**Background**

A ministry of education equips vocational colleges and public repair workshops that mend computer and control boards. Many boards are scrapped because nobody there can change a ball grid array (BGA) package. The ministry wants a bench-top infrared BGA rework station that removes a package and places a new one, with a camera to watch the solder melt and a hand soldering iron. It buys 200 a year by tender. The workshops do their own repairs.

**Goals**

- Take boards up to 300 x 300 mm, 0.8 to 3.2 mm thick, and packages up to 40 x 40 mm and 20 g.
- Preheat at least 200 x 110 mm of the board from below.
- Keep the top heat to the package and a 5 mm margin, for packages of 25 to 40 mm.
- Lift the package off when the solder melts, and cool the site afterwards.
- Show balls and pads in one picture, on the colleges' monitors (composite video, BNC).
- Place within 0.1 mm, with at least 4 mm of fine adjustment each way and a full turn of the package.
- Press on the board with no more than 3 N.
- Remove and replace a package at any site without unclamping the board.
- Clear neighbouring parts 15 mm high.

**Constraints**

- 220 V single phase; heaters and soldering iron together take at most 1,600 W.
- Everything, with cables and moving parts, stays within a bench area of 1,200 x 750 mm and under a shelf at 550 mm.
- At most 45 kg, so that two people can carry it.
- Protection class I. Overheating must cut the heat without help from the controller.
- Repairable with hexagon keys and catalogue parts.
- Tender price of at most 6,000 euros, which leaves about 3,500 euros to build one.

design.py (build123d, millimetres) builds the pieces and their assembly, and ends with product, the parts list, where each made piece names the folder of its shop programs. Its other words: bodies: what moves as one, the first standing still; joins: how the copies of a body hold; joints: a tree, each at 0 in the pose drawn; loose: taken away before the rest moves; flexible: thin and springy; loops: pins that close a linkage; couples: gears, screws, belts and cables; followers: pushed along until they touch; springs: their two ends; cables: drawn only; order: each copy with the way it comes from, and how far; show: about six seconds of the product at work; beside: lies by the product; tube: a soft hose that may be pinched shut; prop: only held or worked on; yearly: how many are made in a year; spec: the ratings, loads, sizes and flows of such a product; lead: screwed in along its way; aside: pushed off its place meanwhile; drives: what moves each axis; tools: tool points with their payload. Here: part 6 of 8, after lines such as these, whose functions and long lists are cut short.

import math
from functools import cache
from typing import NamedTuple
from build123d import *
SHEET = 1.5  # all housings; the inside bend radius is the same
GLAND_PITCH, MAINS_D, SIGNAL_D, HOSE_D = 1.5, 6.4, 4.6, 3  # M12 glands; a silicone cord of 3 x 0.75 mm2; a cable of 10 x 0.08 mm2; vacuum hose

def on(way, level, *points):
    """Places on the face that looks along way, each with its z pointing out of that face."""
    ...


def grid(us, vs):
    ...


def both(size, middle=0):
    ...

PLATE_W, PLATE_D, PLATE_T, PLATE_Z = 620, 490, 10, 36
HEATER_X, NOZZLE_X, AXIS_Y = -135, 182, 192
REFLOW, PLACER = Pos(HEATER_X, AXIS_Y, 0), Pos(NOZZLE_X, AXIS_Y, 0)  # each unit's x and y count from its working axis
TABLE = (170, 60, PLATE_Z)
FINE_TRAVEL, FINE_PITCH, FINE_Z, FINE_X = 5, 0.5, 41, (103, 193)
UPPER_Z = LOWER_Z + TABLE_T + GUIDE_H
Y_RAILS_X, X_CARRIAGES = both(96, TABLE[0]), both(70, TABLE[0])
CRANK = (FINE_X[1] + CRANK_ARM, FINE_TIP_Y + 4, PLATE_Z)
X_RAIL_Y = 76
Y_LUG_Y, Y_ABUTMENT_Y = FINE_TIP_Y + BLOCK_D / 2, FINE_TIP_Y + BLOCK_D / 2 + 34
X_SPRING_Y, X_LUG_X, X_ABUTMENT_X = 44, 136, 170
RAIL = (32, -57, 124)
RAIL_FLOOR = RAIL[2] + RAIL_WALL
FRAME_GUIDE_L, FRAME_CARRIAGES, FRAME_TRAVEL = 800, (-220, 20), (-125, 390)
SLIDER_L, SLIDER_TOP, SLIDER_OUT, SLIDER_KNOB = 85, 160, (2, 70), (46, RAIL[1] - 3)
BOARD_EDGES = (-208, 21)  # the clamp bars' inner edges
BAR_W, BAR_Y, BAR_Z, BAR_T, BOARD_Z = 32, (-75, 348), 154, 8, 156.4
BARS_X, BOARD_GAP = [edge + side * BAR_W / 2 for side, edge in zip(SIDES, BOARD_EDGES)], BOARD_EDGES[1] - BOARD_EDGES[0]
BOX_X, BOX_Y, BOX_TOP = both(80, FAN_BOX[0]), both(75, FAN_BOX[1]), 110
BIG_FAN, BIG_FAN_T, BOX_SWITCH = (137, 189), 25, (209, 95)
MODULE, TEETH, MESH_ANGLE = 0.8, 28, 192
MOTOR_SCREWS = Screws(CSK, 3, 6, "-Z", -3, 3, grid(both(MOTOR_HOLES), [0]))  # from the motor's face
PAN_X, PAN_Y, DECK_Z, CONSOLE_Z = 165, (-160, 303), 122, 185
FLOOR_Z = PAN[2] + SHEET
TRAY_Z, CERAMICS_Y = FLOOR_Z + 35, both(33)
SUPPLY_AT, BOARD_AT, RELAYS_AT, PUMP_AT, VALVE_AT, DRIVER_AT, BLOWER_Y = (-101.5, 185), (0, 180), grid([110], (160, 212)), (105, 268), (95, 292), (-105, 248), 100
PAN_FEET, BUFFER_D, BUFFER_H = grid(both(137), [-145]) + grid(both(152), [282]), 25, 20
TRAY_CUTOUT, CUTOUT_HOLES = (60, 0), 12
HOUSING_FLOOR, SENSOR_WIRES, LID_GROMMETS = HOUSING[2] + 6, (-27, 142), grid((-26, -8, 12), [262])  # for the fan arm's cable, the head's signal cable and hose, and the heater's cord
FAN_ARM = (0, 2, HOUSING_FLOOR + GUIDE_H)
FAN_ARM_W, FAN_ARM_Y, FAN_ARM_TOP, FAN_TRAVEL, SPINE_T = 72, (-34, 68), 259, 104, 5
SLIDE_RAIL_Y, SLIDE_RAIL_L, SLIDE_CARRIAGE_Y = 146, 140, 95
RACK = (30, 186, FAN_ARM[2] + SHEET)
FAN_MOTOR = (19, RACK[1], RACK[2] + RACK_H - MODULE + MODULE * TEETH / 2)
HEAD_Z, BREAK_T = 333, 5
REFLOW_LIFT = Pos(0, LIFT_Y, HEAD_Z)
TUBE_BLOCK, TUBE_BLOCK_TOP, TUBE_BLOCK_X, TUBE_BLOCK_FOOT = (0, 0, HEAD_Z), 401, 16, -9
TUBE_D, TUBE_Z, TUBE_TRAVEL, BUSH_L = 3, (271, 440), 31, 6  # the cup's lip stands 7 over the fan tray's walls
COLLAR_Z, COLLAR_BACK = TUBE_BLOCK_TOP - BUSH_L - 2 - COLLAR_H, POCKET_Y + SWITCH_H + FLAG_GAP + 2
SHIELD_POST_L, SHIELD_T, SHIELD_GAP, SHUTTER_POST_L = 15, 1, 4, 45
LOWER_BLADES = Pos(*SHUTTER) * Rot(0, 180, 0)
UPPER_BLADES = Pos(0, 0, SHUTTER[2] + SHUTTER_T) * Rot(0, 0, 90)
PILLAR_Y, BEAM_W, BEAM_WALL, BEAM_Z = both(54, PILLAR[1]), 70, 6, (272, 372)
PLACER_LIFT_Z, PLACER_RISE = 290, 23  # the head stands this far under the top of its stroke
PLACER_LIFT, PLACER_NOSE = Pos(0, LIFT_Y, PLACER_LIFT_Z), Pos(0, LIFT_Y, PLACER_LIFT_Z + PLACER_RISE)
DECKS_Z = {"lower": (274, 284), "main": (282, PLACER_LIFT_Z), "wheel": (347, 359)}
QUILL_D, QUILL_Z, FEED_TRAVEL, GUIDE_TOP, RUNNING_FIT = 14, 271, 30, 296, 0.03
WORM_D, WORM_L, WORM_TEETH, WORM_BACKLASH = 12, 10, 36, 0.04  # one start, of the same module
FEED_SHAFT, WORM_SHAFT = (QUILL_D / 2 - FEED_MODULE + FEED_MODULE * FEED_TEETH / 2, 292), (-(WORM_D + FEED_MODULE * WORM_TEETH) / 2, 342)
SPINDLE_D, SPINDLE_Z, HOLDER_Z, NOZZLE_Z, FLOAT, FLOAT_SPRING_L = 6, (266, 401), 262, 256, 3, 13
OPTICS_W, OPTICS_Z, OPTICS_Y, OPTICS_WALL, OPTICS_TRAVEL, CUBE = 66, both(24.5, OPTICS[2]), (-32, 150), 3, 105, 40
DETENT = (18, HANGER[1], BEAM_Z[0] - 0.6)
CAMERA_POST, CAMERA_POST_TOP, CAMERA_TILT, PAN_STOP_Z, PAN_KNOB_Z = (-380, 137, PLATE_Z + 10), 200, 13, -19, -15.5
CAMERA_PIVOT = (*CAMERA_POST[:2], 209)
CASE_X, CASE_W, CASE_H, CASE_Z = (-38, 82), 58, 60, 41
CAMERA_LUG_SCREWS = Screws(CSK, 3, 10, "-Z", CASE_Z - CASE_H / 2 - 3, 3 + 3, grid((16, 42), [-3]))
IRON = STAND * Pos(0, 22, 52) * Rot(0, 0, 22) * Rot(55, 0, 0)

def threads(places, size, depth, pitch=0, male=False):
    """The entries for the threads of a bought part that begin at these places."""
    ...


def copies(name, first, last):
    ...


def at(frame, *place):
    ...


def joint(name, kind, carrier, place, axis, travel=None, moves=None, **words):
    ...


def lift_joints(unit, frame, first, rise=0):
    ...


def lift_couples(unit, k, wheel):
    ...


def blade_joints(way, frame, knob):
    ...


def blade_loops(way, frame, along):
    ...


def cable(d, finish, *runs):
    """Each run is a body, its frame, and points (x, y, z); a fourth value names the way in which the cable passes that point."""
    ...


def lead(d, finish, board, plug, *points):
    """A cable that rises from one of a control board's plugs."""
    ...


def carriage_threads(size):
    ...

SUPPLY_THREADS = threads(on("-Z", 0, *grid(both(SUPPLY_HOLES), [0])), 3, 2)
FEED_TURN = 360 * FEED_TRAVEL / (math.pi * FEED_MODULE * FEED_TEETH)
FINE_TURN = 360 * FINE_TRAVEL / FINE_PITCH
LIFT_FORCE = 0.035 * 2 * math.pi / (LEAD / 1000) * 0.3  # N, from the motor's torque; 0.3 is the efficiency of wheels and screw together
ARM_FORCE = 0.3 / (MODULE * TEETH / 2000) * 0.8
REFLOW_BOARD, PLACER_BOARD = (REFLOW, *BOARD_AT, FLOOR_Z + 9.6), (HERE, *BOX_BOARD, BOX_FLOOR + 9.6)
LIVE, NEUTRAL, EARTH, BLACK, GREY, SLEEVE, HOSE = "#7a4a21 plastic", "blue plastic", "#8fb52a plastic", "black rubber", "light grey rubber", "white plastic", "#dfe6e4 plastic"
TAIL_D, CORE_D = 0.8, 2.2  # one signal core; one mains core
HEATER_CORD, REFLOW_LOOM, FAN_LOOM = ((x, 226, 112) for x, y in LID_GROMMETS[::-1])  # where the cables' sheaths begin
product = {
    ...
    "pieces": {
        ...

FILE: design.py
        "Lift rail": {"bought": "profile rail and carriage miniature 12, standard, 130 long, 2.84 kN", "finish": "ground steel", "grams": 85, "material": "bearing steel"},
        "Lift carriage": {"bought": "profile rail and carriage miniature 12, standard, 130 long, 2.84 kN", "finish": "ground steel", "grams": 34, "material": "bearing steel", "threads": carriage_threads(12)},
        "Lead screw": {"bought": "lead screw Tr8 x 2 with machined ends and bronze nut", "finish": "stainless steel", "grams": 38, "material": "stainless steel"},
        "Lead nut": {"bought": "lead screw Tr8 x 2 with machined ends and bronze nut", "finish": "bronze", "grams": 7, "material": "bronze"},
        "Nut bracket": {"folder": "nut_bracket", "material": "mild steel S235", "finish": "blackened steel"},
        "Drive wheel": {"folder": "drive_wheel", "material": "brass C360", "finish": "brass"},

        "Set screw M3x4": {"bought": "ISO4026 M3x4", "finish": "blackened steel"},
        "Bearing inner ring": {"bought": "ball bearing 684-2RS, 4 x 9 x 4", "finish": "steel"},
        "Bearing outer ring": {"bought": "ball bearing 684-2RS, 4 x 9 x 4", "finish": "steel"},
        "Lift top": {"folder": "lift_top", "material": "aluminium 6061-T6", "finish": "aluminium"},
        "Lift foot": {"folder": "lift_foot", "material": "aluminium 6061-T6", "finish": "aluminium"},
        "Motor plate": {"folder": "motor_plate", "material": "aluminium 6061-T6", "finish": "aluminium"},
        "Lift motor": {"bought": "gear motor 25 mm, 24 V 100 mA, 20:1, 300 rpm, 0.035 N m", "finish": "zinc steel", "grams": 88, "material": "steel", "threads": threads(on("-Z", 0, *MOTOR_SCREWS.points), 3, 4)},
        "Lift motor shaft": {"bought": "gear motor 25 mm, 24 V 100 mA, 20:1, 300 rpm, 0.035 N m", "finish": "steel", "grams": 1.8, "material": "steel"},
        "Beam nose": {"folder": "beam_nose", "material": "aluminium 6061-T6", "finish": "aluminium"},
        "Main deck": {"folder": "main_deck", "material": "aluminium 6061-T6", "finish": "aluminium"},
        "Left cheek": {"folder": "left_cheek", "material": "aluminium 6061-T6", "finish": "#e2e4e5 anodised"},
        "Lower deck": {"folder": "lower_deck", "material": "aluminium 6061-T6", "finish": "aluminium"},
        "Quill": {"folder": "quill", "material": "brass C360", "finish": "brass"},
        "Quill lug": {"folder": "quill_lug", "material": "aluminium 6061-T6", "finish": "aluminium"},
        "Quill circlip": {"bought": "external circlip DIN 471, 14 x 1", "finish": "blackened steel", "grams": 0.6, "material": "spring steel", "flexible": True},
        "Spindle": {"bought": "miniature ball spline 6 x 135, hollow, preloaded, nut 12 x 21", "finish": "ground steel", "grams": 26, "material": "bearing steel", "threads": threads(on("+Z", SPINDLE_Z[1] - SPINDLE_Z[0], (0, 0)), 3, 6)},
        "Spline nut": {"bought": "miniature ball spline 6 x 135, hollow, preloaded, nut 12 x 21", "finish": "ground steel", "grams": 9, "material": "bearing steel"},
        "Nozzle holder": {"folder": "nozzle_holder", "material": "brass C360", "finish": "nickel"},
        "Float spring": {"folder": "float_spring", "material": "stainless steel 304", "finish": "steel"},
        "Spindle collar": {"folder": "spindle_collar", "material": "mild steel S235", "finish": "blackened steel"},
        "Wheel deck": {"folder": "wheel_deck", "material": "aluminium 6061-T6", "finish": "aluminium"},
        "Worm wheel": {"folder": "worm_wheel", "material": "phosphor bronze", "finish": "bronze"},
        "Wheel ring": {"bought": "ORING 16x1.5", "finish": "black rubber"},
        "Wheel circlip": {"bought": "external circlip DIN 471, 16 x 1", "finish": "blackened steel", "grams": 0.7, "material": "spring steel", "flexible": True},
        "Vacuum swivel": {"bought": "rotary vacuum union M3 with O-ring and hose nipple", "finish": "nickel", "grams": 5, "material": "brass", "threads": threads(on("+Z", 0, (0, 0)), 3, 4, male=True)},
        "Nozzle": {"bought": "placement nozzle with O-ring shank and 5 mm silicone cup", "finish": "stainless steel", "grams": 1, "material": "stainless steel"},
        "Knob shaft": {"folder": "knob_shaft", "material": "stainless steel 303", "finish": "stainless steel"},
        "Feed pinion": {"folder": "feed_pinion", "material": "brass C360", "finish": "brass"},
        "Cross pin": {"bought": "slotted spring pin ISO 8752 2 x 10, heavy duty, 2.82 kN", "finish": "blackened steel", "grams": 0.15, "material": "spring steel", "flexible": True},
        "Friction ring": {"bought": "ORING 5x1.5", "finish": "black rubber"},
        "Worm": {"folder": "worm", "material": "steel C45", "finish": "steel"},
        "Right cheek": {"folder": "right_cheek", "material": "aluminium 6061-T6", "finish": "#e2e4e5 anodised"},
        "Placer cover": {"folder": "placer_cover", "material": "steel DC01", "finish": "#3b4852 paint"},
        "Vacuum lamp": {"bought": "panel LED 12 V in a 6 mm snap-in holder", "finish": "#5a1620 plastic", "grams": 1, "material": "PC"},
        "Spindle knob": {"folder": "spindle_knob", "material": "aluminium 6061-T6", "finish": "black anodised"},
        "Drawer hanger": {"folder": "drawer_hanger", "material": "mild steel S235", "finish": "blackened steel"},
        "Plunger body": {"bought": "spring-loaded ball plunger M5 x 14, 6 to 12 N", "finish": "blackened steel", "grams": 1.6, "material": "steel", "threads": threads(on("+Z", 0, (0, 0)), 5, 14, male=True)},
        "Plunger ball": {"bought": "spring-loaded ball plunger M5 x 14, 6 to 12 N", "finish": "steel", "grams": 0.11, "material": "hardened steel"},
        "Optics tube": {"folder": "optics_tube", "material": "aluminium 6063-T6", "finish": "aluminium", "inside": "black paint"},
        "Housing grommet": {"bought": "rubber grommet for a 10 mm hole in a 3 mm wall, bore 6.5", "finish": "black rubber", "grams": 0.4, "material": "rubber"},
        "Baffle": {"folder": "baffle", "material": "aluminium 6061-T6", "finish": "black anodised"},
        "Zoom camera": {"bought": "zoom camera block, PAL, 22 x, 12 V 300 mA", "finish": "black plastic", "grams": 220, "material": "aluminium and glass", "threads": threads(on("-Z", -21.5, *grid(both(20), [0])), 3, 5)},
        "Prism cradle": {"folder": "prism_cradle", "material": "aluminium 6061-T6", "finish": "black anodised"},
        "Optics cap": {"folder": "optics_cap", "material": "steel DC01", "finish": "black paint"},
        "Return mirror": {"bought": "front-surface mirror 36 x 40 x 2", "finish": "chrome", "grams": 7, "material": "glass"},
        "Splitter cube": {"bought": "beam splitter cube 40 mm, 50:50", "finish": "clear", "grams": 160, "material": "glass"},
        "Cube screw": {"bought": "nylon-tipped set screw M3 x 8", "finish": "blackened steel", "grams": 0.3, "material": "steel", "threads": threads(on("+Z", 0, (0, 0)), 3, 7.25, male=True)},
        "Mirror plate": {"folder": "mirror_plate", "material": "aluminium 6061-T6", "finish": "black anodised"},
        "Trim screw": {"bought": "ISO4026 M3x5", "finish": "blackened steel"},
        "Mirror screw": {"bought": "ISO10642 M3x8", "finish": "blackened steel"},
        "Push rod": {"folder": "push_rod", "material": "aluminium 6061-T6", "finish": "black anodised", "threads": threads(on("+Z", -1.5, (0, 0)), 4, 7.5, male=True)},
        "Light board": {"folder": "light_board", "material": "FR4", "finish": "white"},
        "Base pan": {"folder": "base_pan", "material": "steel DC01", "finish": "#343c44 paint"},
        "Clinch nut M4": {"bought": "CLINCH M4", "finish": "stainless steel"},
        "Base foot": {"bought": "rubber buffer 25 x 20 with M6 x 10 stud and tapped hole", "finish": "black rubber", "grams": 24, "material": "rubber on steel", "threads": threads(on("+Z", 10, (0, 0)), 6, 10, male=True) + threads(on("-Z", -BUFFER_H, (0, 0)), 6, 7)},
        "Nut M6": {"bought": "ISO4032 M6", "finish": "stainless steel"},
        "Iron driver": {"bought": "high-frequency iron driver, 220 V in, 36 V 400 kHz 60 W out", "finish": "aluminium", "grams": 330, "material": "aluminium", "threads": SUPPLY_THREADS},
        "Driver terminals": {"bought": "high-frequency iron driver, 220 V in, 36 V 400 kHz 60 W out", "finish": "black plastic", "grams": 8, "material": "PA6"},
        "Board pillar": {"bought": "hexagon standoff M3 x 8", "finish": "brass", "grams": 1.2, "material": "brass", "threads": threads(on("+Z", 8, (0, 0)), 3, 8)},
        "Tray standoff": {"bought": "hexagon standoff M3 x 35", "finish": "steel", "grams": 6, "material": "stainless steel", "threads": threads(on("+Z", 35, (0, 0)) + on("-Z", 0, (0, 0)), 3, 9)},
        "Heater relay": {"bought": "solid state relay 10 A, 24 to 380 V AC, control 3 to 32 V DC", "finish": "white plastic", "grams": 103, "material": "PBT"},
        "Blower housing": {"bought": "crossflow fan with brushless motor, 30 x 190, 12 V 1.1 W, 12 CFM", "finish": "zinc steel", "grams": 190, "material": "steel"},
        "Blower rotor": {"bought": "crossflow fan with brushless motor, 30 x 190, 12 V 1.1 W, 12 CFM", "finish": "aluminium", "grams": 45, "material": "aluminium"},
        "Heater tray": {"folder": "heater_tray", "material": "stainless steel 304", "finish": "stainless steel"},
        "Ceramic plate": {"bought": "ceramic infrared heating plate 245 x 60, 220 V 400 W, with type K thermocouple", "finish": "black ceramic", "grams": 230, "material": "ceramic"},
        "Ceramic clip": {"bought": "spring clip for a ceramic emitter", "finish": "stainless steel", "grams": 3, "material": "stainless steel", "flexible": True},
        "Thermal switch": {"bought": "bimetal thermal cut-out, ceramic, 250 V 10 A, 250 C", "finish": "white ceramic", "grams": 7, "material": "ceramic"},
        "Reflow switch": {"bought": "rocker switch 21 x 15, 10 A 250 V, snap-in", "finish": "black plastic", "grams": 5, "material": "PA6"},
        "Serial socket": {"bought": "D-sub 9 panel socket, RS-232, snap-in", "finish": "steel", "grams": 8, "material": "steel"},
        "Thermocouple socket": {"bought": "miniature type K panel socket, snap-in", "finish": "yellow plastic", "grams": 4, "material": "PA6"},
        "Column tie": {"folder": "column_tie", "material": "aluminium 6061-T6", "finish": "aluminium"},
        "Fan housing": {"folder": "fan_housing", "material": "aluminium 6063-T6", "finish": "aluminium"},
        "Reflow arm": {"folder": "reflow_arm", "material": "aluminium 6063-T6", "finish": "aluminium"},
        "Arm grommet": {"bought": "rubber grommet for a 12 mm hole in a 5 mm wall, bore 8", "finish": "black rubber", "grams": 0.6, "material": "rubber"},
        "Loom grommet": {"bought": "rubber grommet for a 12 mm hole in a 3 mm wall, bore 8", "finish": "black rubber", "grams": 0.5, "material": "rubber"},
        "Column plate": {"folder": "column_plate", "material": "aluminium 6061-T6", "finish": "aluminium"},
        "Column cleat": {"folder": "column_cleat", "material": "aluminium 6061-T6", "finish": "aluminium"},
        "Column foot": {"folder": "column_foot", "material": "aluminium 6061-T6", "finish": "aluminium"},
        "Column cover": {"folder": "column_cover", "material": "steel DC01", "finish": "#c4c7c6 paint"},
        "Housing floor": {"folder": "housing_floor", "material": "aluminium 6061-T6", "finish": "aluminium"},
        "Floor grommet": {"bought": "rubber grommet for a 10 mm hole in a 6 mm wall, bore 6.5", "finish": "black rubber", "grams": 0.5, "material": "rubber"},
        "Rack rest": {"folder": "rack_rest", "material": "phosphor bronze", "finish": "bronze"},
        "Fan tray": {"folder": "fan_tray", "material": "aluminium 5052-H32", "finish": "#dedcd5 paint"},
        "Top fan frame": {"bought": "axial fan with brushless motor, 60 x 60 x 15, 12 V 1.1 W, 15 CFM", "finish": "black plastic", "grams": 25, "material": "PBT"},
        "Top fan rotor": {"bought": "axial fan with brushless motor, 60 x 60 x 15, 12 V 1.1 W, 15 CFM", "finish": "dark grey plastic", "grams": 16, "material": "PBT"},
        "Fan rack": {"folder": "fan_rack", "material": "brass C360", "finish": "brass"},
        "Tray spine": {"folder": "tray_spine", "material": "mild steel S235", "finish": "blackened steel"},
        "Catch plate": {"folder": "catch_plate", "material": "stainless steel 304", "finish": "stainless steel"},
        "Laser": {"bought": "laser pointer module 3 V 30 mA on a swivel foot", "finish": "brass", "grams": 6, "material": "brass", "threads": threads(on("-Z", 0, (0, 0)), 3, 6)},
        "Fan motor bracket": {"folder": "fan_motor_bracket", "material": "aluminium 6061-T6", "finish": "aluminium"},
        "Arm motor": {"bought": "gear motor 25 mm, 24 V 100 mA, 200:1, 30 rpm, 0.3 N m", "finish": "zinc steel", "grams": 96, "material": "steel", "threads": threads(on("-Z", 0, *MOTOR_SCREWS.points), 3, 4)},
        "Arm motor shaft": {"bought": "gear motor 25 mm, 24 V 100 mA, 200:1, 30 rpm, 0.3 N m", "finish": "steel", "grams": 1.8, "material": "steel"},
        "Sensor bracket": {"folder": "sensor_bracket", "material": "aluminium 5052-H32", "finish": "aluminium"},
        "Infrared sensor": {"bought": "infrared temperature sensor, 0 to 300 C, 5 V", "finish": "aluminium", "grams": 25, "material": "aluminium", "threads": threads(on("+X", 10, *grid(both(5), [0])), 3, 6)},
        "Base deck": {"folder": "base_deck", "material": "steel DC01", "finish": "#343c44 paint"},
        "Heater grid": {"folder": "heater_grid", "material": "stainless steel 304", "finish": "blackened steel"},
        "Grid frame": {"folder": "grid_frame", "material": "stainless steel 304", "finish": "blackened steel"},
        "Display panel": {"folder": "display_panel", "material": "stainless steel 304", "finish": "stainless steel"},
        "Display bezel": {"bought": "panel LCD module 16 x 2, 5 V, snap-in bezel", "finish": "#d9dad4 plastic", "grams": 30, "material": "ABS"},
        "Display screen": {"bought": "panel LCD module 16 x 2, 5 V, snap-in bezel", "finish": "#4d6b2f plastic", "grams": 4, "material": "glass"},
        "Iron readout": {"bought": "panel LED readout, 3 digits, 5 V, snap-in", "finish": "#5a1620 plastic", "grams": 8, "material": "PC"},
        "Console lid": {"folder": "console_lid", "material": "steel DC01", "finish": "#26292c paint"},
        "Arm nose": {"folder": "arm_nose", "material": "aluminium 6061-T6", "finish": "aluminium"},
        "Hood": {"folder": "hood", "material": "steel DC01", "finish": "#343c44 paint"},
        "Heat break": {"folder": "heat_break", "material": "bakelite", "finish": "black plastic"},  # a heat-resistant laminate
        "Tube block": {"folder": "tube_block", "material": "aluminium 6061-T6", "finish": "aluminium"},
        "Tube bush": {"folder": "tube_bush", "material": "phosphor bronze", "finish": "bronze"},
        "Removal tube": {"folder": "removal_tube", "material": "stainless steel 304", "finish": "stainless steel"},
        "Tube collar": {"folder": "tube_collar", "material": "mild steel S235", "finish": "blackened steel"},
        "Hose nipple": {"bought": "hose nipple M3 for 2 mm bore", "finish": "brass", "grams": 0.4, "material": "brass", "threads": threads(on("+Z", 0, (0, 0)), 3, 2.2, male=True)},
        "Tube spring": {"folder": "tube_spring", "material": "stainless steel 304", "finish": "steel"},
        "Tube cap": {"folder": "tube_cap", "material": "aluminium 6061-T6", "finish": "black anodised"},
        "Reflector": {"folder": "reflector", "material": "stainless steel 304", "finish": "stainless steel"},
        "Heat shield": {"folder": "heat_shield", "material": "stainless steel 304", "finish": "stainless steel"},
        "Shield spacer": {"bought": "round spacer 3.2 x 6 x 4", "finish": "stainless steel", "grams": 0.6, "material": "stainless steel"},
        "Hood cutout": {"bought": "bimetal thermal cut-out, ceramic, 250 V 10 A, 180 C", "finish": "white ceramic", "grams": 7, "material": "ceramic"},
        "Flush stud": {"bought": "STUD M3x6", "finish": "stainless steel"},
        "End block": {"bought": "ceramic terminal block with one bus bar for four 10 mm heating tubes", "finish": "white ceramic", "grams": 16, "material": "ceramic"},
        "Quartz tube": {"bought": "quartz infrared heating tube 10 x 68, 220 V 180 W", "finish": "#e9d9c8 glass", "grams": 9, "material": "quartz"},
        "Reflector standoff": {"bought": "hexagon standoff M3 x 15", "finish": "steel", "grams": 2.4, "material": "stainless steel", "threads": threads(on("+Z", SHIELD_POST_L, (0, 0)), 3, SHIELD_POST_L)},
        "Shutter plate": {"folder": "shutter_plate", "material": "aluminium 6061-T6", "finish": "aluminium"},
        "Shutter standoff": {"bought": "hexagon standoff M3 x 45", "finish": "steel", "grams": 8, "material": "stainless steel", "threads": threads(on("+Z", SHUTTER_POST_L, (0, 0)) + on("-Z", 0, (0, 0)), 3, 9)},
        "Lever pivot": {"bought": "grooved pin 3 x 4.8, headless", "finish": "steel", "grams": 0.3, "material": "stainless steel"},
        "Blade lever": {"folder": "blade_lever", "material": "stainless steel 304", "finish": "stainless steel"},
        "Lever pin": {"bought": "grooved pin 2.5 x 3, headless", "finish": "steel", "grams": 0.1, "material": "stainless steel"},
        "Front blade": {"folder": "front_blade", "material": "stainless steel 304", "finish": "stainless steel"},
        "Plain blade": {"folder": "plain_blade", "material": "stainless steel 304", "finish": "stainless steel"},
        "Blade screw": {"bought": "low-head shoulder screw 3.5 x 1.6, M2.5", "finish": "stainless steel", "grams": 0.4, "material": "stainless steel", "threads": threads(on("+Z", 0, (0, 0)), 2.5, 3, male=True)},
        "Side blade": {"folder": "side_blade", "material": "stainless steel 304", "finish": "stainless steel"},
        "Aperture knob": {"bought": "phenolic thumb screw M3 x 5", "finish": "black plastic", "grams": 3, "material": "bakelite on steel", "threads": threads(on("+Z", 0, (0, 0)), 3, 5, male=True)},
        "Suction cup": {"bought": "silicone suction cup 8 mm", "finish": "black rubber", "grams": 0.2, "material": "silicone"},
        "Hood grommet": {"bought": "silicone grommet for an 8 mm hole, bore 5", "finish": "white rubber", "grams": 0.4, "material": "silicone"},
        "Foot grommet": {"bought": "silicone grommet for a 9 mm hole in a 6 mm wall, bore 5.5", "finish": "white rubber", "grams": 0.4, "material": "silicone"},
        "Head cover": {"folder": "head_cover", "material": "steel DC01", "finish": "#343c44 paint"},
        "Cable gland": {"bought": "cable gland M12 x 1.5", "finish": "black plastic", "grams": 4, "material": "PA6", "threads": threads(on("+Z", 0, (0, 0)), 12, 5, GLAND_PITCH, male=True)},
        "Clip stud": {"bought": "STUD M3x6", "finish": "#343c44 paint"},
        "Cord clip": {"bought": "nylon P clamp for a 6.4 mm cord, 10 wide", "finish": "black plastic", "grams": 0.5, "material": "PA6"},
        "Gland nut": {"bought": "lock nut M12 x 1.5", "finish": "black plastic", "grams": 1, "material": "PA6", "threads": threads(on("+Z", 3, (0, 0)), 12, 3, GLAND_PITCH)},
        "Rod post": {"folder": "rod_post", "material": "stainless steel 303", "finish": "stainless steel"},
        "Post head": {"folder": "post_head", "material": "stainless steel 303", "finish": "stainless steel"},
        "Rear rod": {"folder": "rear_rod", "material": "hardened shaft steel", "finish": "chrome"},
        "Set screw M4x5": {"bought": "ISO4026 M4x5", "finish": "steel"},
        "Clamp bar": {"folder": "clamp_bar", "material": "aluminium 6063-T6", "finish": "aluminium"},
        "Grip strip": {"bought": "silicone sponge strip 3 x 3 x 360, to 230 C", "finish": "black rubber", "grams": 1.6, "material": "silicone foam"},
        "Package tray": {"folder": "package_tray", "material": "aluminium 6061-T6", "finish": "black anodised"},
        "Main board": {"bought": "PC main board 234 x 295, under repair", "finish": "#3b2f26 plastic", "grams": 220, "material": "FR4", "prop": True},
        "Board slots": {"bought": "PC main board 234 x 295, under repair", "finish": "#efe8d2 plastic", "grams": 60, "material": "PBT", "prop": True},
        "Board socket": {"bought": "PC main board 234 x 295, under repair", "finish": "#efe8d2 plastic", "grams": 20, "material": "PBT", "prop": True},
        "Board header": {"bought": "PC main board 234 x 295, under repair", "finish": "#2f62b5 plastic", "grams": 8, "material": "PBT", "prop": True},
        "Board game port": {"bought": "PC main board 234 x 295, under repair", "finish": "#e39a2b plastic", "grams": 15, "material": "PBT", "prop": True},
        "Board printer port": {"bought": "PC main board 234 x 295, under repair", "finish": "#b52a62 plastic", "grams": 15, "material": "PBT", "prop": True},
        "Board capacitor": {"bought": "PC main board 234 x 295, under repair", "finish": "#2d7480 plastic", "grams": 1, "material": "aluminium", "prop": True},
        "Camera arm": {"folder": "camera_arm", "material": "mild steel S235", "finish": "black paint"},
        "Camera post": {"folder": "camera_post", "material": "stainless steel 303", "finish": "stainless steel"},
        "Pan stop": {"bought": "ISO2338 4x14", "finish": "steel"},
        "Camera head": {"folder": "camera_head", "material": "aluminium 6061-T6", "finish": "aluminium"},
        "Pan knob": {"bought": "knurled thumb screw M3 x 6", "finish": "black plastic", "grams": 1, "material": "PA6 on steel", "threads": threads(on("+Z", 0, (0, 0)), 3, 6, male=True)},
        "Camera case": {"folder": "camera_case", "material": "aluminium 6063-T6", "finish": "#3c4044 anodised"},
        "Process camera": {"bought": "zoom camera block, PAL, 22 x, 12 V 300 mA, with white LED ring light", "finish": "black plastic", "grams": 250, "material": "aluminium and glass", "threads": threads(on("-Z", 3 - CASE_H / 2, *CAMERA_LUG_SCREWS.points), 3, 6)},
        "Camera lug": {"folder": "camera_lug", "material": "aluminium 6061-T6", "finish": "black anodised"},
        "Camera back": {"folder": "camera_back", "material": "aluminium 6061-T6", "finish": "#3c4044 anodised"},
        "Camera front": {"folder": "camera_front", "material": "aluminium 6061-T6", "finish": "#3c4044 anodised"},
        "Tilt knob": {"bought": "knurled thumb screw M4 x 14, head 20", "finish": "black plastic", "grams": 5, "material": "PA6 on steel", "threads": threads(on("+Z", 0, (0, 0)), 4, 14, male=True)},
        "Keypad case": {"folder": "keypad_case", "material": "PA12", "finish": "#2b2d30 plastic"},
        "Cord grip": {"bought": "strain relief bushing, hole 8 x 7.3, round cord 3.8", "finish": "black plastic", "grams": 0.5, "material": "PA6"},
        "Key board": {"folder": "key_board", "material": "FR4", "finish": "green"},
        "Key": {"bought": "tact switch 6 x 6 with oval cap", "finish": "white plastic", "grams": 0.6, "material": "PA6"},
        "Tapping screw": {"bought": "TAPPING 2.9x9.5", "finish": "steel"},
        "Reflow keypad lid": {"folder": "reflow_keypad_lid", "material": "steel DC01", "finish": "#55585a paint"},
        "Placer keypad lid": {"folder": "placer_keypad_lid", "material": "steel DC01", "finish": "#55585a paint"},
        "Iron stand": {"bought": "soldering iron stand with holder and sponge tray", "finish": "#2f3133 plastic", "grams": 380, "material": "die-cast zinc"},
        "Sponge": {"bought": "cleaning sponge 64 x 56", "finish": "#f0cd78 foam", "grams": 4, "material": "foam"},
        "Soldering iron": {"bought": "high-frequency soldering iron, 36 V 60 W", "finish": "#2f3133 plastic", "grams": 70, "material": "PA6 and steel"},
        "Stop box": {"bought": "boxed latching stop button, two-pole, 16 A 250 V, with mains lead and two IEC 60320 C13 leads", "finish": "#e0b020 plastic", "grams": 220, "material": "PC"},
        "Stop button": {"bought": "boxed latching stop button, two-pole, 16 A 250 V, with mains lead and two IEC 60320 C13 leads", "finish": "red plastic", "grams": 50, "material": "PA6"},
        "Button screw M3x10": {"bought": "ISO7380 M3x10", "finish": "stainless steel"},
        "Button screw M3x12": {"bought": "ISO7380 M3x12", "finish": "stainless steel"},
        "Button screw M3x20": {"bought": "ISO7380 M3x20", "finish": "stainless steel"},
        "Button screw M3x4": {"bought": "ISO7380 M3x4", "finish": "stainless steel"},
        "Button screw M3x5": {"bought": "ISO7380 M3x5", "finish": "stainless steel"},
        "Button screw M3x6": {"bought": "ISO7380 M3x6", "finish": "stainless steel"},
        "Button screw M3x8": {"bought": "ISO7380 M3x8", "finish": "stainless steel"},
        "Button screw M4x35": {"bought": "ISO7380 M4x35", "finish": "stainless steel"},
        "Button screw M4x6": {"bought": "ISO7380 M4x6", "finish": "stainless steel"},
        "Button screw M4x8": {"bought": "ISO7380 M4x8", "finish": "stainless steel"},
        "Cap screw M3x10": {"bought": "ISO4762 M3x10", "finish": "stainless steel"},
        "Cap screw M3x12": {"bought": "ISO4762 M3x12", "finish": "stainless steel"},
        "Cap screw M3x18": {"bought": "ISO4762 M3x18", "finish": "stainless steel"},
        "Cap screw M3x20": {"bought": "ISO4762 M3x20", "finish": "stainless steel"},
        "Cap screw M3x3": {"bought": "ISO4762 M3x3", "finish": "stainless steel"},
        "Cap screw M3x30": {"bought": "ISO4762 M3x30", "finish": "stainless steel"},
        "Cap screw M3x4": {"bought": "ISO4762 M3x4", "finish": "stainless steel"},
        "Cap screw M3x5": {"bought": "ISO4762 M3x5", "finish": "stainless steel"},
        "Cap screw M3x6": {"bought": "ISO4762 M3x6", "finish": "stainless steel"},
        "Cap screw M3x8": {"bought": "ISO4762 M3x8", "finish": "stainless steel"},
        "Cap screw M4x12": {"bought": "ISO4762 M4x12", "finish": "stainless steel"},
        "Cap screw M4x20": {"bought": "ISO4762 M4x20", "finish": "stainless steel"},
        "Cap screw M5x12": {"bought": "ISO4762 M5x12", "finish": "stainless steel"},
        "Cap screw M5x16": {"bought": "ISO4762 M5x16", "finish": "stainless steel"},
        "Cap screw M5x20": {"bought": "ISO4762 M5x20", "finish": "stainless steel"},
        "Cap screw M6x12": {"bought": "ISO4762 M6x12", "finish": "stainless steel"},
        "Cap screw M6x14": {"bought": "ISO4762 M6x14", "finish": "stainless steel"},
        "Cap screw M6x20": {"bought": "ISO4762 M6x20", "finish": "stainless steel"},
        "Cap screw M6x35": {"bought": "ISO4762 M6x35", "finish": "stainless steel"},
        "Countersunk screw M3x10": {"bought": "ISO10642 M3x10", "finish": "stainless steel"},
        "Countersunk screw M3x12": {"bought": "ISO10642 M3x12", "finish": "stainless steel"},
        "Countersunk screw M3x6": {"bought": "ISO10642 M3x6", "finish": "stainless steel"},
        "Countersunk screw M3x8": {"bought": "ISO10642 M3x8", "finish": "stainless steel"},
        "Countersunk screw M4x12": {"bought": "ISO10642 M4x12", "finish": "stainless steel"},
        "Countersunk screw M4x16": {"bought": "ISO10642 M4x16", "finish": "stainless steel"},
    },
    "bodies": {
        "ground": ["Baseplate-1"],
        "lower table": ["Short carriage-1", "Short carriage-2", "Spring block-2", "Lower table-1", "Spring block-3", "Countersunk screw M3x12-1", "Countersunk screw M3x12-2", "Dowel pin-2", *copies("Cap screw M3x5", 1, 8), "Countersunk screw M3x12-3", "Countersunk screw M3x12-4", "Table rail-1", *copies("Cap screw M3x6", 1, 4), "Table spring-2"],
        "bell crank": ["Bell crank-1", "Crank pin-1"],
        "y screw": ["Fine screw-1", "Stop circlip-1"],
        "x screw": ["Fine screw-2", "Stop circlip-2"],
        "upper table": ["Table carriage-1", "Table carriage-2", "Spring block-4", "Upper table-1", "Rail bracket-1", "Rail bracket-2", *copies("Countersunk screw M4x12", 1, 4), *copies("Cap screw M3x5", 9, 16), "Countersunk screw M3x12-5", "Countersunk screw M3x12-6", "Front rail-1", *copies("Countersunk screw M3x10", 1, 4), "Button screw M4x6-1", "Button screw M4x6-2", "Nut M4-1", "Nut M4-2", "Frame rail-1", *copies("Cap screw M3x6", 5, 15), "Cap screw M3x3-1", "Cap screw M3x3-2", "Lock knob-1", "Lock knob-2", "Rail clip-1", "Rail clip-2", "Button screw M3x5-1", "Button screw M3x5-2"],
        "frame": ["Frame carriage-1", "Frame carriage-2", "Frame bar-1", *copies("Cap screw M3x8", 5, 12)],
        "left slider": ["Left slider-1", "Set screw M3x8-1", "Slider knob-1", "Clamp bar-1", "Countersunk screw M4x12-13", "Countersunk screw M4x12-14", "Grip strip-1"],
        "right slider": ["Right slider-1", "Set screw M3x8-2", "Slider knob-2", "Clamp bar-2", "Package tray-1", "Countersunk screw M3x8-1", "Countersunk screw M3x8-2", "Countersunk screw M4x12-15", "Countersunk screw M4x12-16", "Grip strip-2"],
        "board fan": ["Board fan rotor-1"],
        "optics": ["Slide carriage-1", "Drawer hanger-1", "Plunger body-1", *copies("Cap screw M3x10", 5, 8), "Optics tube-1", "Housing grommet-1", "Housing grommet-2", "Baffle-1", *copies("Button screw M3x8", 4, 6), "Zoom camera-1", "Countersunk screw M3x6-3", "Countersunk screw M3x6-4", "Prism cradle-1", "Return mirror-1", "Splitter cube-1", *copies("Cube screw", 1, 3), *copies("Button screw M3x8", 7, 10), "Push rod-1", "Light board-1", *copies("Washer", 3, 6), *copies("Button screw M3x5", 7, 10), "Light board-2", *copies("Washer", 7, 10), *copies("Button screw M3x5", 11, 14), *copies("Cap screw M3x10", 9, 12), "Mirror plate-1", *copies("Trim screw", 1, 3), "Mirror screw-1", "Optics cap-1"],
        "placer head": ["Lift plate-1", "Lift rail-1", *copies("Cap screw M3x8", 13, 16), "Limit switch-2", "Limit switch-3", "Button screw M3x10-4", "Button screw M3x10-5", "Bearing outer ring-1", "Bearing outer ring-2", "Lift top-1", "Lift foot-1", *copies("Countersunk screw M3x12", 7, 10), "Motor plate-1", "Lift motor-1", "Countersunk screw M3x6-1", "Countersunk screw M3x6-2", "Countersunk screw M3x12-11", "Countersunk screw M3x12-12", "Main deck-1", "Left cheek-1", "Lower deck-1", "Wheel deck-1", *copies("Countersunk screw M3x12", 13, 18), "Right cheek-1", *copies("Countersunk screw M3x12", 19, 24), "Cap screw M3x12-1", "Cap screw M3x12-2", "Placer cover-1", "Vacuum lamp-1", *copies("Button screw M3x6", 15, 22)],
        "placer screw": ["Lead screw-1", "Drive wheel-1", "Set screw M3x4-1", "Bearing inner ring-1", "Bearing inner ring-2"],
        "placer motor": ["Lift motor shaft-1", "Drive wheel-2", "Set screw M3x4-2"],
        "quill": ["Quill-1", "Quill lug-1", "Limit switch-4", "Button screw M3x10-6", "Quill circlip-1", "Float spring-1"],
        "spindle": ["Spindle-1", "Nozzle holder-1", "Spindle collar-1", "Set screw M3x4-3", "Vacuum swivel-1", "Nozzle-1"],
        "wheel": ["Worm wheel-1", "Wheel circlip-1", "Wheel ring-1", "Spline nut-1", "Set screw M3x4-4"],
        "feed knob": ["Knob shaft-1", "Feed pinion-1", "Cross pin-1", "Friction ring-1", "Spindle knob-1", "Set screw M3x4-5"],
        "turn knob": ["Knob shaft-2", "Worm-1", "Cross pin-2", "Friction ring-2", "Spindle knob-2", "Set screw M3x4-6"],
        "detent": ["Plunger ball-1"],
        "blower": ["Blower rotor-1"],
        "fan arm": ["Slide carriage-2", "Fan tray-1", "Top fan frame-1", *copies("Button screw M3x20", 1, 4), "Fan rack-1", "Button screw M3x6-33", "Button screw M3x6-34", "Tray spine-1", "Button screw M3x6-35", "Button screw M3x6-36", "Laser-1", "Laser-2", "Button screw M3x6-37", "Button screw M3x6-38", *copies("Cap screw M3x6", 19, 22), "Catch plate-1", *copies("Clinch nut M3", 23, 26)],
        "top fan": ["Top fan rotor-1"],
        "arm motor": ["Arm motor shaft-1", "Drive wheel-3", "Set screw M3x4-7"],
        "reflow head": ["Lift plate-2", "Lift rail-2", *copies("Cap screw M3x8", 20, 23), "Limit switch-7", "Limit switch-8", "Button screw M3x10-9", "Button screw M3x10-10", "Bearing outer ring-3", "Bearing outer ring-4", "Lift top-2", "Lift foot-2", *copies("Countersunk screw M3x12", 27, 30), "Motor plate-2", "Lift motor-2", "Countersunk screw M3x6-7", "Countersunk screw M3x6-8", "Countersunk screw M3x12-31", "Countersunk screw M3x12-32", "Hood-1", "Tube block-1", "Tube bush-1", "Tube spring-1", "Tube bush-2", "Limit switch-9", "Button screw M3x10-11", "Button screw M3x12-1", "Button screw M3x12-2", "Reflector-1", "Earth stud-6", "Earth tag-7", "Nut M3-8", "End block-1", *copies("Quartz tube", 1, 4), "End block-2", *copies("Reflector standoff", 1, 4), *copies("Cap screw M3x30", 1, 4), "Shutter plate-1", *copies("Shutter standoff", 1, 3), *copies("Countersunk screw M3x10", 10, 12), "Lever pivot-1", *copies("Blade screw", 1, 4), "Lever pivot-2", *copies("Blade screw", 5, 8), *copies("Button screw M3x6", 49, 53), "Cap screw M3x18-3", "Cap screw M3x18-4", "Hood grommet-1", "Head cover-1", "Cable gland-2", "Gland nut-1", *copies("Button screw M3x5", 44, 49), "Earth stud-5", "Earth tag-6", "Nut M3-5", "Flush stud-1", "Flush stud-2", "Hood cutout-1", "Nut M3-6", "Nut M3-7", "Heat break-1", *copies("Shield spacer", 1, 4), "Heat shield-1", "Grommet-6", "Earth stud-7", "Earth tag-8", "Nut M3-9", "Foot grommet-1", "Clip stud-1", "Cord clip-1", "Nut M3-10"],
        "reflow screw": ["Lead screw-2", "Drive wheel-4", "Set screw M3x4-8", "Bearing inner ring-3", "Bearing inner ring-4"],
        "reflow motor": ["Lift motor shaft-2", "Drive wheel-5", "Set screw M3x4-9"],
        "tube": ["Removal tube-1", "Tube collar-1", "Hose nipple-1", "Tube cap-1", "Suction cup-1"],
        "x lever": ["Blade lever-1", "Lever pin-1", "Lever pin-2"],
        "x blade": ["Front blade-1", "Clinch nut M3-36", "Aperture knob-1"],
        "x follower": ["Plain blade-1"],
        "y lever": ["Blade lever-2", "Lever pin-3", "Lever pin-4"],
        "y blade": ["Side blade-1", "Clinch nut M3-37", "Aperture knob-2"],
        "y follower": ["Plain blade-2"],
        "board": ["Main board-1", "Board slots-1", "Board socket-1", "Board header-1", "Board game port-1", "Board printer port-1", *copies("Board capacitor", 1, 12)],
        "camera head": ["Camera head-1", "Pan knob-1"],
        "camera": ["Camera case-1", "Housing grommet-3", "Process camera-1", "Camera lug-1", "Countersunk screw M3x10-13", "Countersunk screw M3x10-14", "Camera back-1", *copies("Countersunk screw M3x10", 15, 18), "Camera front-1", *copies("Countersunk screw M3x10", 19, 22), "Tilt knob-1"],
        "iron": ["Soldering iron-1"],
    },
    # The nozzle's "press" is the grip of its O-ring, and the suction cup's that of its own silicone: both pull off by hand
    "joins": [
        ["Dowel pin-1", "Spring block-1", "press"], ["Crank pin-1", "Bell crank-1", "press"], ["Dowel pin-2", "Spring block-3", "press"],
        ["Clinch nut M3-1", "Fan box chassis-1", "press"], ["Clinch nut M3-2", "Fan box chassis-1", "press"], ["Clinch nut M3-3", "Fan box chassis-1", "press"],
        ["Clinch nut M3-4", "Fan box chassis-1", "press"], ["Supply terminals-1", "Power supply-1", "solder"], ["Mains inlet-1", "Fan box chassis-1", "snap"],
        ["Earth stud-1", "Fan box cover-1", "press"], ["Placer switch-1", "Fan box cover-1", "snap"], ["Nut bracket-1", "Lead nut-1", "glue"],
        ["Bearing inner ring-1", "Lead screw-1", "press"], ["Bearing inner ring-2", "Lead screw-1", "press"], ["Lift top-1", "Bearing outer ring-2", "press"],
        ["Lift foot-1", "Bearing outer ring-1", "press"], ["Quill lug-1", "Quill-1", "glue"], ["Nozzle holder-1", "Spindle-1", "glue"],
        ["Nozzle-1", "Nozzle holder-1", "press"], ["Cross pin-1", "Knob shaft-1", "press"], ["Cross pin-1", "Feed pinion-1", "press"],
        ["Cross pin-2", "Knob shaft-2", "press"], ["Cross pin-2", "Worm-1", "press"], ["Vacuum lamp-1", "Placer cover-1", "snap"],
        ["Return mirror-1", "Mirror plate-1", "glue"], ["Clinch nut M3-5", "Base pan-1", "press"], ["Clinch nut M3-6", "Base pan-1", "press"],
        ["Clinch nut M3-7", "Base pan-1", "press"], ["Clinch nut M3-8", "Base pan-1", "press"], ["Clinch nut M3-9", "Base pan-1", "press"],
        ["Clinch nut M3-10", "Base pan-1", "press"], ["Clinch nut M3-11", "Base pan-1", "press"], ["Clinch nut M3-12", "Base pan-1", "press"],
        ["Clinch nut M3-13", "Base pan-1", "press"], ["Clinch nut M3-14", "Base pan-1", "press"], ["Clinch nut M3-15", "Base pan-1", "press"],
        ["Clinch nut M3-16", "Base pan-1", "press"], ["Clinch nut M3-17", "Base pan-1", "press"], ["Clinch nut M3-18", "Base pan-1", "press"],
        ["Clinch nut M3-19", "Base pan-1", "press"], ["Clinch nut M3-20", "Base pan-1", "press"], ["Clinch nut M4-1", "Base pan-1", "press"],
        ["Clinch nut M4-2", "Base pan-1", "press"], ["Clinch nut M4-3", "Base pan-1", "press"], ["Clinch nut M4-4", "Base pan-1", "press"],
        ["Earth stud-2", "Base pan-1", "press"], ["Supply terminals-2", "Power supply-2", "solder"], ["Driver terminals-1", "Iron driver-1", "solder"],
        ["Clinch nut M3-21", "Heater tray-1", "press"], ["Clinch nut M3-22", "Heater tray-1", "press"], ["Ceramic clip-1", "Ceramic plate-1", "clamp"],
        ["Ceramic clip-2", "Ceramic plate-2", "clamp"], ["Reflow switch-1", "Base pan-1", "snap"], ["Mains inlet-2", "Base pan-1", "snap"],
        ["Serial socket-1", "Base pan-1", "snap"], ["Thermocouple socket-1", "Base pan-1", "snap"], ["Clinch nut M3-27", "Base deck-1", "press"],
        ["Clinch nut M3-28", "Base deck-1", "press"], ["Clinch nut M3-29", "Base deck-1", "press"], ["Clinch nut M3-30", "Base deck-1", "press"],
        ["Clinch nut M3-31", "Base deck-1", "press"], ["Clinch nut M3-32", "Base deck-1", "press"], ["Clinch nut M3-33", "Base deck-1", "press"],
        ["Clinch nut M3-34", "Base deck-1", "press"], ["Clinch nut M3-35", "Base deck-1", "press"], ["Earth stud-3", "Base deck-1", "press"],
        ["Display bezel-1", "Display panel-1", "snap"], ["Iron readout-1", "Display panel-1", "snap"], ["Nut bracket-2", "Lead nut-2", "glue"],
        ["Bearing inner ring-3", "Lead screw-2", "press"], ["Bearing inner ring-4", "Lead screw-2", "press"], ["Lift top-2", "Bearing outer ring-4", "press"],
        ["Lift foot-2", "Bearing outer ring-3", "press"], ["Tube bush-1", "Tube block-1", "press"], ["Tube collar-1", "Removal tube-1", "glue"],
        ["Tube bush-2", "Tube block-1", "press"], ["Tube cap-1", "Removal tube-1", "glue"], ["Earth stud-6", "Heat shield-1", "press"],
        ["Lever pivot-1", "Shutter plate-1", "press"], ["Lever pin-1", "Blade lever-1", "press"], ["Lever pin-2", "Blade lever-1", "press"],
        ["Clinch nut M3-36", "Front blade-1", "press"], ["Lever pivot-2", "Shutter plate-1", "press"], ["Lever pin-3", "Blade lever-2", "press"],
        ["Lever pin-4", "Blade lever-2", "press"], ["Clinch nut M3-37", "Side blade-1", "press"], ["Suction cup-1", "Removal tube-1", "press"],
        ["Board slots-1", "Main board-1", "solder"], ["Board socket-1", "Main board-1", "solder"], ["Board header-1", "Main board-1", "solder"],
        ["Board game port-1", "Main board-1", "solder"], ["Board printer port-1", "Main board-1", "solder"], ["Board capacitor-1", "Main board-1", "solder"],
        ["Board capacitor-2", "Main board-1", "solder"], ["Board capacitor-3", "Main board-1", "solder"], ["Board capacitor-4", "Main board-1", "solder"],
        ["Board capacitor-5", "Main board-1", "solder"], ["Board capacitor-6", "Main board-1", "solder"], ["Board capacitor-7", "Main board-1", "solder"],
        ["Board capacitor-8", "Main board-1", "solder"], ["Board capacitor-9", "Main board-1", "solder"], ["Board capacitor-10", "Main board-1", "solder"],
        ["Board capacitor-11", "Main board-1", "solder"], ["Board capacitor-12", "Main board-1", "solder"], ["Pan stop-1", "Camera post-1", "press"],
        ["Cord grip-1", "Keypad case-1", "snap"], ["Key-1", "Key board-1", "solder"], ["Key-2", "Key board-1", "solder"],
        ["Key-3", "Key board-1", "solder"], ["Key-4", "Key board-1", "solder"], ["Key-5", "Key board-1", "solder"],
        ["Key-6", "Key board-1", "solder"], ["Key-7", "Key board-1", "solder"], ["Key-8", "Key board-1", "solder"],
        ["Cord grip-2", "Keypad case-2", "snap"], ["Key-9", "Key board-2", "solder"], ["Key-10", "Key board-2", "solder"],
        ["Key-11", "Key board-2", "solder"], ["Key-12", "Key board-2", "solder"], ["Key-13", "Key board-2", "solder"],
        ["Key-14", "Key board-2", "solder"], ["Key-15", "Key board-2", "solder"], ["Sponge-1", "Iron stand-1", "press"],
        ["Earth stud-5", "Hood-1", "press"], ["Flush stud-1", "Hood-1", "press"], ["Flush stud-2", "Hood-1", "press"],
        ["Earth stud-7", "Head cover-1", "press"], ["Earth stud-4", "Console lid-1", "press"], ["Glide pad-1", "Table bar-1", "press"],
        ["Glide pad-2", "Table bar-1", "press"], ["Grip strip-1", "Clamp bar-1", "glue"], ["Grip strip-2", "Clamp bar-2", "glue"],
        ["Clinch nut M3-23", "Catch plate-1", "press"], ["Clinch nut M3-24", "Catch plate-1", "press"], ["Clinch nut M3-25", "Catch plate-1", "press"],
        ["Clinch nut M3-26", "Catch plate-1", "press"], ["Clip stud-1", "Head cover-1", "press"], ["Earth stud-8", "Heater tray-1", "press"],
        ["Stop button-1", "Stop box-1", "snap"],
    ],
    "joints": [
        *lift_joints("reflow", REFLOW * REFLOW_LIFT, {"fan arm": FAN_TRAVEL}),
        *lift_joints("placer", PLACER * PLACER_LIFT, {"optics": OPTICS_TRAVEL}, PLACER_RISE),
        joint("fan arm", "slide", "ground", at(REFLOW, 0, SLIDE_CARRIAGE_Y, HOUSING_FLOOR + 4), "+Y", (0, FAN_TRAVEL)),
        joint("arm motor", "hinge", "ground", at(REFLOW, *FAN_MOTOR), "+X"),
        joint("top fan", "hinge", "fan arm", at(REFLOW, *FAN_ARM[:2], RACK[2] + 7), "+Z"),
        joint("blower", "hinge", "ground", at(REFLOW, 0, BLOWER_Y, FLOOR_Z + 24), "+X"),
        joint("board fan", "hinge", "ground", (*BIG_FAN, BOX_TOP - 14), "+Z"),
        joint("tube", "slide", "reflow head", at(REFLOW, 0, 0, TUBE_BLOCK_TOP - 3), "+Z", (-TUBE_TRAVEL, 0), after={"fan arm": FAN_TRAVEL}),
        *blade_joints("x", REFLOW * LOWER_BLADES, "Aperture knob-1"),
        *blade_joints("y", REFLOW * UPPER_BLADES, "Aperture knob-2"),
        joint("optics", "slide", "ground", at(PLACER, 0, SLIDE_CARRIAGE_Y, BEAM_Z[0] - 4), "+Y", (0, OPTICS_TRAVEL), holds_by=["Plunger ball-1", "Placer beam-1"]),
        joint("detent", "slide", "optics", at(PLACER, *DETENT), "-Z", (0, 0.8)),
        joint("feed knob", "hinge", "placer head", at(PLACER, 0, *FEED_SHAFT), "+X", (0, FEED_TURN), after={"optics": OPTICS_TRAVEL}, holds_by=["Friction ring-1", "Left cheek-1"]),
        joint("quill", "slide", "placer head", at(PLACER, 0, 0, DECKS_Z["lower"][1]), "+Z", (-FEED_TRAVEL, 0)),
        joint("turn knob", "hinge", "placer head", at(PLACER, 0, *WORM_SHAFT), "+X", holds_by=["Friction ring-2", "Left cheek-1"]),
        joint("wheel", "hinge", "placer head", at(PLACER, 0, 0, DECKS_Z["wheel"][0] + 6), "+Z"),
        # The spindle turns with the spline nut in the wheel, and goes up and down with the quill, on which its collar rests
        joint("spindle", "slide", "wheel", at(PLACER, 0, 0, DECKS_Z["wheel"][0] + 6), "+Z", (-FEED_TRAVEL, FLOAT)),
        joint("y screw", "screw", "ground", (FINE_X[0], -14, FINE_Z), "+Y", both(FINE_TURN), pitch=FINE_PITCH),
        joint("x screw", "screw", "ground", (FINE_X[1], -14, FINE_Z), "+Y", both(FINE_TURN), pitch=FINE_PITCH),
        joint("lower table", "slide", "ground", (Y_RAILS_X[0], TABLE[1], PLATE_Z + 4), "+Y", both(FINE_TRAVEL + 0.5)),
        joint("bell crank", "hinge", "ground", (*CRANK[:2], FINE_Z), "+Z", both(16)),
        joint("upper table", "slide", "lower table", (TABLE[0], X_RAIL_Y, UPPER_Z - 6), "+X", both(FINE_TRAVEL + 0.5)),
        joint("frame", "slide", "upper table", (FRAME_CARRIAGES[1], RAIL[1], RAIL_FLOOR + 4), "+X", FRAME_TRAVEL, holds_by=["Lock knob-1", "Frame bar-1"]),
        joint("left slider", "slide", "frame", (BOARD_EDGES[0] - 40, RAIL[1], 145), "+X", (-SLIDER_OUT[0], BOARD_GAP), holds_by=["Slider knob-1", "Frame bar-1"]),
        joint("right slider", "slide", "frame", (BOARD_EDGES[1] + 40, RAIL[1], 145), "+X", (-BOARD_GAP, SLIDER_OUT[1]), holds_by=["Slider knob-2", "Frame bar-1"]),
        joint("board", "slide", "left slider", (BOARD_EDGES[0], AXIS_Y, BOARD_Z + 0.8), "-Y", (0, 380), loose=True),
        joint("camera pan", "hinge", "ground", (*CAMERA_POST[:2], CAMERA_POST_TOP - 6), "+Z", both(25), "camera head", holds_by=["Pan knob-1", "Camera post-1"]),
        joint("camera tilt", "hinge", "camera head", CAMERA_PIVOT, "+Y", (-42, 71), "camera", holds_by=["Camera lug-1", "Camera head-1"]),

        {"name": "iron", "type": "slide", "on": "ground", "moves": "iron", "at": at(IRON, 0, 0, 0), "axis": list((IRON * Pos(0, 0, 1)).position - IRON.position), "range": [0, 70], "loose": True},
    ],
    "loops": [*blade_loops("x", REFLOW * LOWER_BLADES, [0, 1, 0]), *blade_loops("y", REFLOW * UPPER_BLADES, [1, 0, 0])],
    "couples": [
        *lift_couples("placer", 1, 1),
        *lift_couples("reflow", 2, 4),
        {"follows": "arm motor", "drive": "fan arm", "ratio": 360 / (math.pi * MODULE * TEETH), "between": ["Drive wheel-3", "Fan rack-1"]},
        {"follows": "quill", "drive": "feed knob", "ratio": -FEED_TRAVEL / FEED_TURN, "between": ["Quill-1", "Feed pinion-1"]},
        {"follows": "wheel", "drive": "turn knob", "ratio": -1 / WORM_TEETH, "between": ["Worm wheel-1", "Worm-1"]},
    ],
    "followers": [
        {"joint": "detent", "between": ["Plunger ball-1", "Placer beam-1"], "toward": -1},
        {"joint": "spindle", "between": ["Spindle collar-1", "Quill-1"], "toward": -1},
        {"joint": "lower table", "between": ["Spring block-2", "Fine screw-1"], "toward": -1},
        {"joint": "bell crank", "between": ["Bell crank-1", "Fine screw-2"], "toward": 1},
        {"joint": "upper table", "between": ["Upper table-1", "Crank pin-1"], "toward": -1},
    ],
    "springs": [
        {"copy": "Table spring-1", "from": ["ground", [FINE_X[0], Y_ABUTMENT_Y - 2, PLATE_Z + 5]], "to": ["lower table", [FINE_X[0], Y_LUG_Y + 2, PLATE_Z + 5]]},
        {"copy": "Table spring-2", "from": ["lower table", [X_ABUTMENT_X - 2, X_SPRING_Y, UPPER_Z - 5]], "to": ["upper table", [X_LUG_X + 2, X_SPRING_Y, UPPER_Z - 5]]},
        # The tube spring rides on the removal tube, which guides it, and presses with 0.9 to 2.2 N
        {"copy": "Tube spring-1", "from": ["reflow head", at(REFLOW, 0, 0, HEAD_Z + BUSH_L)], "to": ["tube", at(REFLOW, 0, 0, COLLAR_Z)]},
        {"copy": "Float spring-1", "from": ["quill", at(PLACER, 0, 0, QUILL_Z + FLOAT_SPRING_L)], "to": ["spindle", at(PLACER, 0, 0, HOLDER_Z + 9)]},
    ],
    "drives": [
        {"joint": "reflow lift", "by": ["Lift motor-2", "Lift motor shaft-2"], "rated": round(LIFT_FORCE), "peak": round(2.5 * LIFT_FORCE), "speed": 10},
        {"joint": "placer lift", "by": ["Lift motor-1", "Lift motor shaft-1"], "rated": round(LIFT_FORCE), "peak": round(2.5 * LIFT_FORCE), "speed": 10},
        {"joint": "fan arm", "by": ["Arm motor-1", "Arm motor shaft-1"], "rated": round(ARM_FORCE), "peak": round(2 * ARM_FORCE), "speed": 35},
        {"joint": "top fan", "by": ["Top fan frame-1", "Top fan rotor-1"], "rated": 0.001, "peak": 0.002, "speed": 21000},
        {"joint": "blower", "by": ["Blower housing-1", "Blower rotor-1"], "rated": 0.002, "peak": 0.004, "speed": 12000},
        {"joint": "board fan", "by": ["Board fan frame-1", "Board fan rotor-1"], "rated": 0.007, "peak": 0.014, "speed": 13800},
    ],
    "tools": [{"on": "Nozzle-1", "at": at(PLACER, 0, 0, NOZZLE_Z), "payload_kg": 0.02}, {"on": "Suction cup-1", "at": at(REFLOW, 0, 0, TUBE_Z[0] - 5), "payload_kg": 0.02}],
    # Reflow unit. Mains 220 V, 7.3 A through the inlet's 10 A slow fuse and the rocker switch, which cuts every drive and heater (the stop button at the front left cuts both units' mains leads;
    #   the exit key aborts a cycle). Relay 1: thermal cut-out and two plates, 3.6 A. Relay 2: the hood's cut-out and four tubes side by side, live on the front block and neutral on the rear one, 3.3 A.
    #   Both poles reach the plates and the tubes in glass sleeving.
    #   Pan, deck, lid, heater tray, head cover, hood and heat shield each have an earth stud, and each caged supply an earth core. Iron driver: 36 V, 60 W, by the iron socket.
    #   24 V 2.7 A from the power supply: lift motor and arm motor (0.1 A each, 0.5 A stalled, one DRV8871 each: plugs lift, arm), four limit switches and the tube's switch (limits).
    #   12 V 2 A from the board: pump 0.6 A and vent valve (pump), top fan and blower 0.1 A each (fans), both relays' inputs (heaters),
    #     and the two 3 V lasers in series behind the board's 220 ohm resistor, 27 mA (lamps).
    #   5 V 0.5 A from the board: controller, display (display), keypad (keypad), infrared sensor (sensor), RS-232 (serial), two type K inputs (thermocouples).
    # Placement unit. Mains 220 V through its own inlet, 1 A slow fuse and switch to a second power supply and control board; each unit leaves the plugs that it doesn't need empty.
    #   24 V 2.7 A: lift motor (lift), two limit switches, contact switch and drawer switch (limits). With both converters at full load and the lift stalled the unit draws 44 W of 65.
    #   12 V 2 A: pump 0.6 A, vent valve and lamp (pump), board fan 0.3 A (fans), red and white lights (lamps), two cameras 0.3 A each (camera; their signals by video).
    # The board's plugs are keyed by series and pin count: a lead fits only its own socket, or one with the same pin-out.
    # A vent valve joins the hose to the pump while the pump runs, and to the open air when it stops, so that the package lets go.
    # Each head's motor, switches and lamp share one signal cable, with a common 24 V and 0 V; the hose lies beside it, and no mains core shares a sheath or a grommet with either.
    "cables": [
        # Reflow unit: mains
        cable(2.8, LIVE, ("ground", REFLOW, (-142, 279, 116, "-Y"), (-154, 240, 104), (-156, 120, 64, "-Y"), (-152, -70, 60, "-Y"), (-110, -110, 60, "+X"), (50, -110, 60, "+X"), (96, -116, 68), (111, -144, 72, "-Y"))),
        cable(2.8, LIVE, ("ground", REFLOW, (121, -144, 72, "+Y"), (150, -90, 62, "+Y"), (152, 80, 64, "+Y"), (148, 130, 90), (133, 146.3, 75.5, "-Z"))),
        cable(2.8, LIVE, ("ground", REFLOW, (133, 146.3, 75.5, "+Z"), (142, 172, 98), (133, 198.3, 75.5, "-Z"))),
        cable(2, LIVE, ("ground", REFLOW, (133, 198.3, 75.5, "+Z"), (90, 190, 104, "-X"), (-110, 168, 102, "-X"), (-141, 169, 68.5, "-Z"))),
        cable(2, LIVE, ("ground", REFLOW, (-141, 169, 68.5, "+Z"), (-146, 200, 98), (-138, 232, 68.5, "-Z"))),
        cable(2.8, NEUTRAL, ("ground", REFLOW, (-128, 279, 116, "-Y"), (-134, 255, 106), (-138, 240, 68.5, "-Z"))),
        cable(2.8, NEUTRAL, ("ground", REFLOW, (-138, 240, 68.5, "+Z"), (-140, 208, 92), (-141, 177, 68.5, "-Z"))),
        cable(3, SLEEVE, ("ground", REFLOW, (-141, 177, 68.5, "+Z"), (-128, 150, 98), (-122, 100, 74), (-100, 40, 68), (-24, 33, 70), (-12, 33, 81.5, "+Z"))),
        cable(3, SLEEVE, ("ground", REFLOW, (-12, 33, 81.5, "-Z"), (-12, 0, 66), (-12, -33, 81.5, "+Z"))),
        cable(CORE_D, NEUTRAL, ("ground", REFLOW, (-141, 177, 68.5, "+Z"), (-134, 186, 98), (-100, 200, 102), (-20, 216, 88), (4, 220, 98), HEATER_CORD)),
        cable(2.8, EARTH, ("ground", REFLOW, (-135, 279, 127, "-Y"), (-143, 220, 112), (-138, 150, 92), (-131, 140, 56.5, "-Z"))),
        cable(2.8, EARTH, ("ground", REFLOW, (-131, 140, 56.5, "+Z"), (-112, 134, 84), (-104, 146, 104), (-121, 160, DECK_Z - SHEET - 1, "+Z"))),
        cable(CORE_D, EARTH, ("ground", REFLOW, (-131, 140, 56.5, "+Z"), (-100, 146, 94), (-30, 190, 110), (4, 212, 108), HEATER_CORD)),
        cable(CORE_D, EARTH, ("ground", REFLOW, (-131, 140, 56.5, "+Z"), (-120, 148, 98), (-84, 210, 110), (-70, 256, 140), (-91, 270, CONSOLE_Z - SHEET - 1, "+Z"))),
        cable(2.8, EARTH, ("ground", REFLOW, (-131, 140, 56.5, "+Z"), (-134, 120, 72), (-128, 88, 70), (-116, 68, 76), (-112, 63, TRAY_Z - 1, "+Z"))),  # in glass sleeving under the tray
        cable(2, EARTH, ("ground", REFLOW, (-131, 140, 56.5, "+Z"), (-146, 152, 80), (-149, 174, 84), (-141, 185, 68.5, "-Z"))),
        cable(2, EARTH, ("ground", REFLOW, (-141, 185, 68.5, "+Z"), (-149, 200, 84), (-147, 236, 84), (-138, 248, 68.5, "-Z"))),
        cable(3, SLEEVE, ("ground", REFLOW, (133, 173.7, 75.5, "+Z"), (146, 140, 100), (144, 80, 72), (140, 30, 72), (112, 4, 76), (84, 0, 82), (TRAY_CUTOUT[0] + 8, 0, 82, "-X"))),
        cable(3, SLEEVE, ("ground", REFLOW, (TRAY_CUTOUT[0] - 8, 0, 82, "-X"), (34, 10, 72), (20, 28, 68), (12, 33, 81.5, "+Z"))),
        cable(3, SLEEVE, ("ground", REFLOW, (12, 33, 81.5, "-Z"), (12, 0, 66), (12, -33, 81.5, "+Z"))),
        cable(CORE_D, LIVE, ("ground", REFLOW, (133, 225.7, 75.5, "+Z"), (100, 226, 100), (40, 224, 102), HEATER_CORD)),
        # Reflow unit: low voltage and vacuum
        lead(3, BLACK, REFLOW_BOARD, "supply", (-60, 186, 94), (-126, 194, 95), (-141, 197, 68.5, "-Z")),
        lead(3, BLACK, REFLOW_BOARD, "heaters", (45, 150, 92), (87, 146.3, 75.5, "-Z")),
        lead(3, BLACK, REFLOW_BOARD, "heaters", (45, 178, 96), (87, 198.3, 75.5, "-Z")),
        lead(3, BLACK, REFLOW_BOARD, "pump", (10, 190, 92), (58, 236, 84), (62, 260, 74), (75, 268, 72.5, "+X")),
        lead(3, BLACK, REFLOW_BOARD, "fans", (40, 134, 90), (100, 130, 84), (110, 114, 79.5, "-Y")),
        lead(3, "#c9b48a rubber", REFLOW_BOARD, "thermocouples", (60, 170, 104), (138, 128, 108), (146, 76, 78), (90, 50, 63), (10, 44, 66), (0, 33, 81.5, "+Z")),
        lead(3, "#c9b48a rubber", REFLOW_BOARD, "thermocouples", (70, 230, 104), (135, 262, 120), (135, 287, 120, "+Y")),
        lead(4, GREY, REFLOW_BOARD, "display", (-40, 222, 98), (-100, 256, 128), (-110, 239.2, 153.5)),
        lead(3, GREY, REFLOW_BOARD, "serial", (64, 228, 110), (130, 262, 148), (135, 291, 150, "+Y")),
        lead(3, GREY, REFLOW_BOARD, "keypad", (-40, 228, 108), (-86, 262, 120), (-90, 292, 120, "+Y")),
        cable(3, BLACK, ("ground", REFLOW, (-138, 256, 68.5, "+Z"), (-134, 254, 96), (-108, 246, 104), (-50, 232, 120), (50, 232, 122), (78, 262, 120), (80, 292, 120, "+Y"))),
        cable(4, GREY, ("ground", REFLOW, (-78, 248, FLOOR_Z + 34, "+Z"), (-72, 244, 110), (-40, 233, 128), (50, 233, 130), (100, 256, 140), (108, 238.9, 158))),
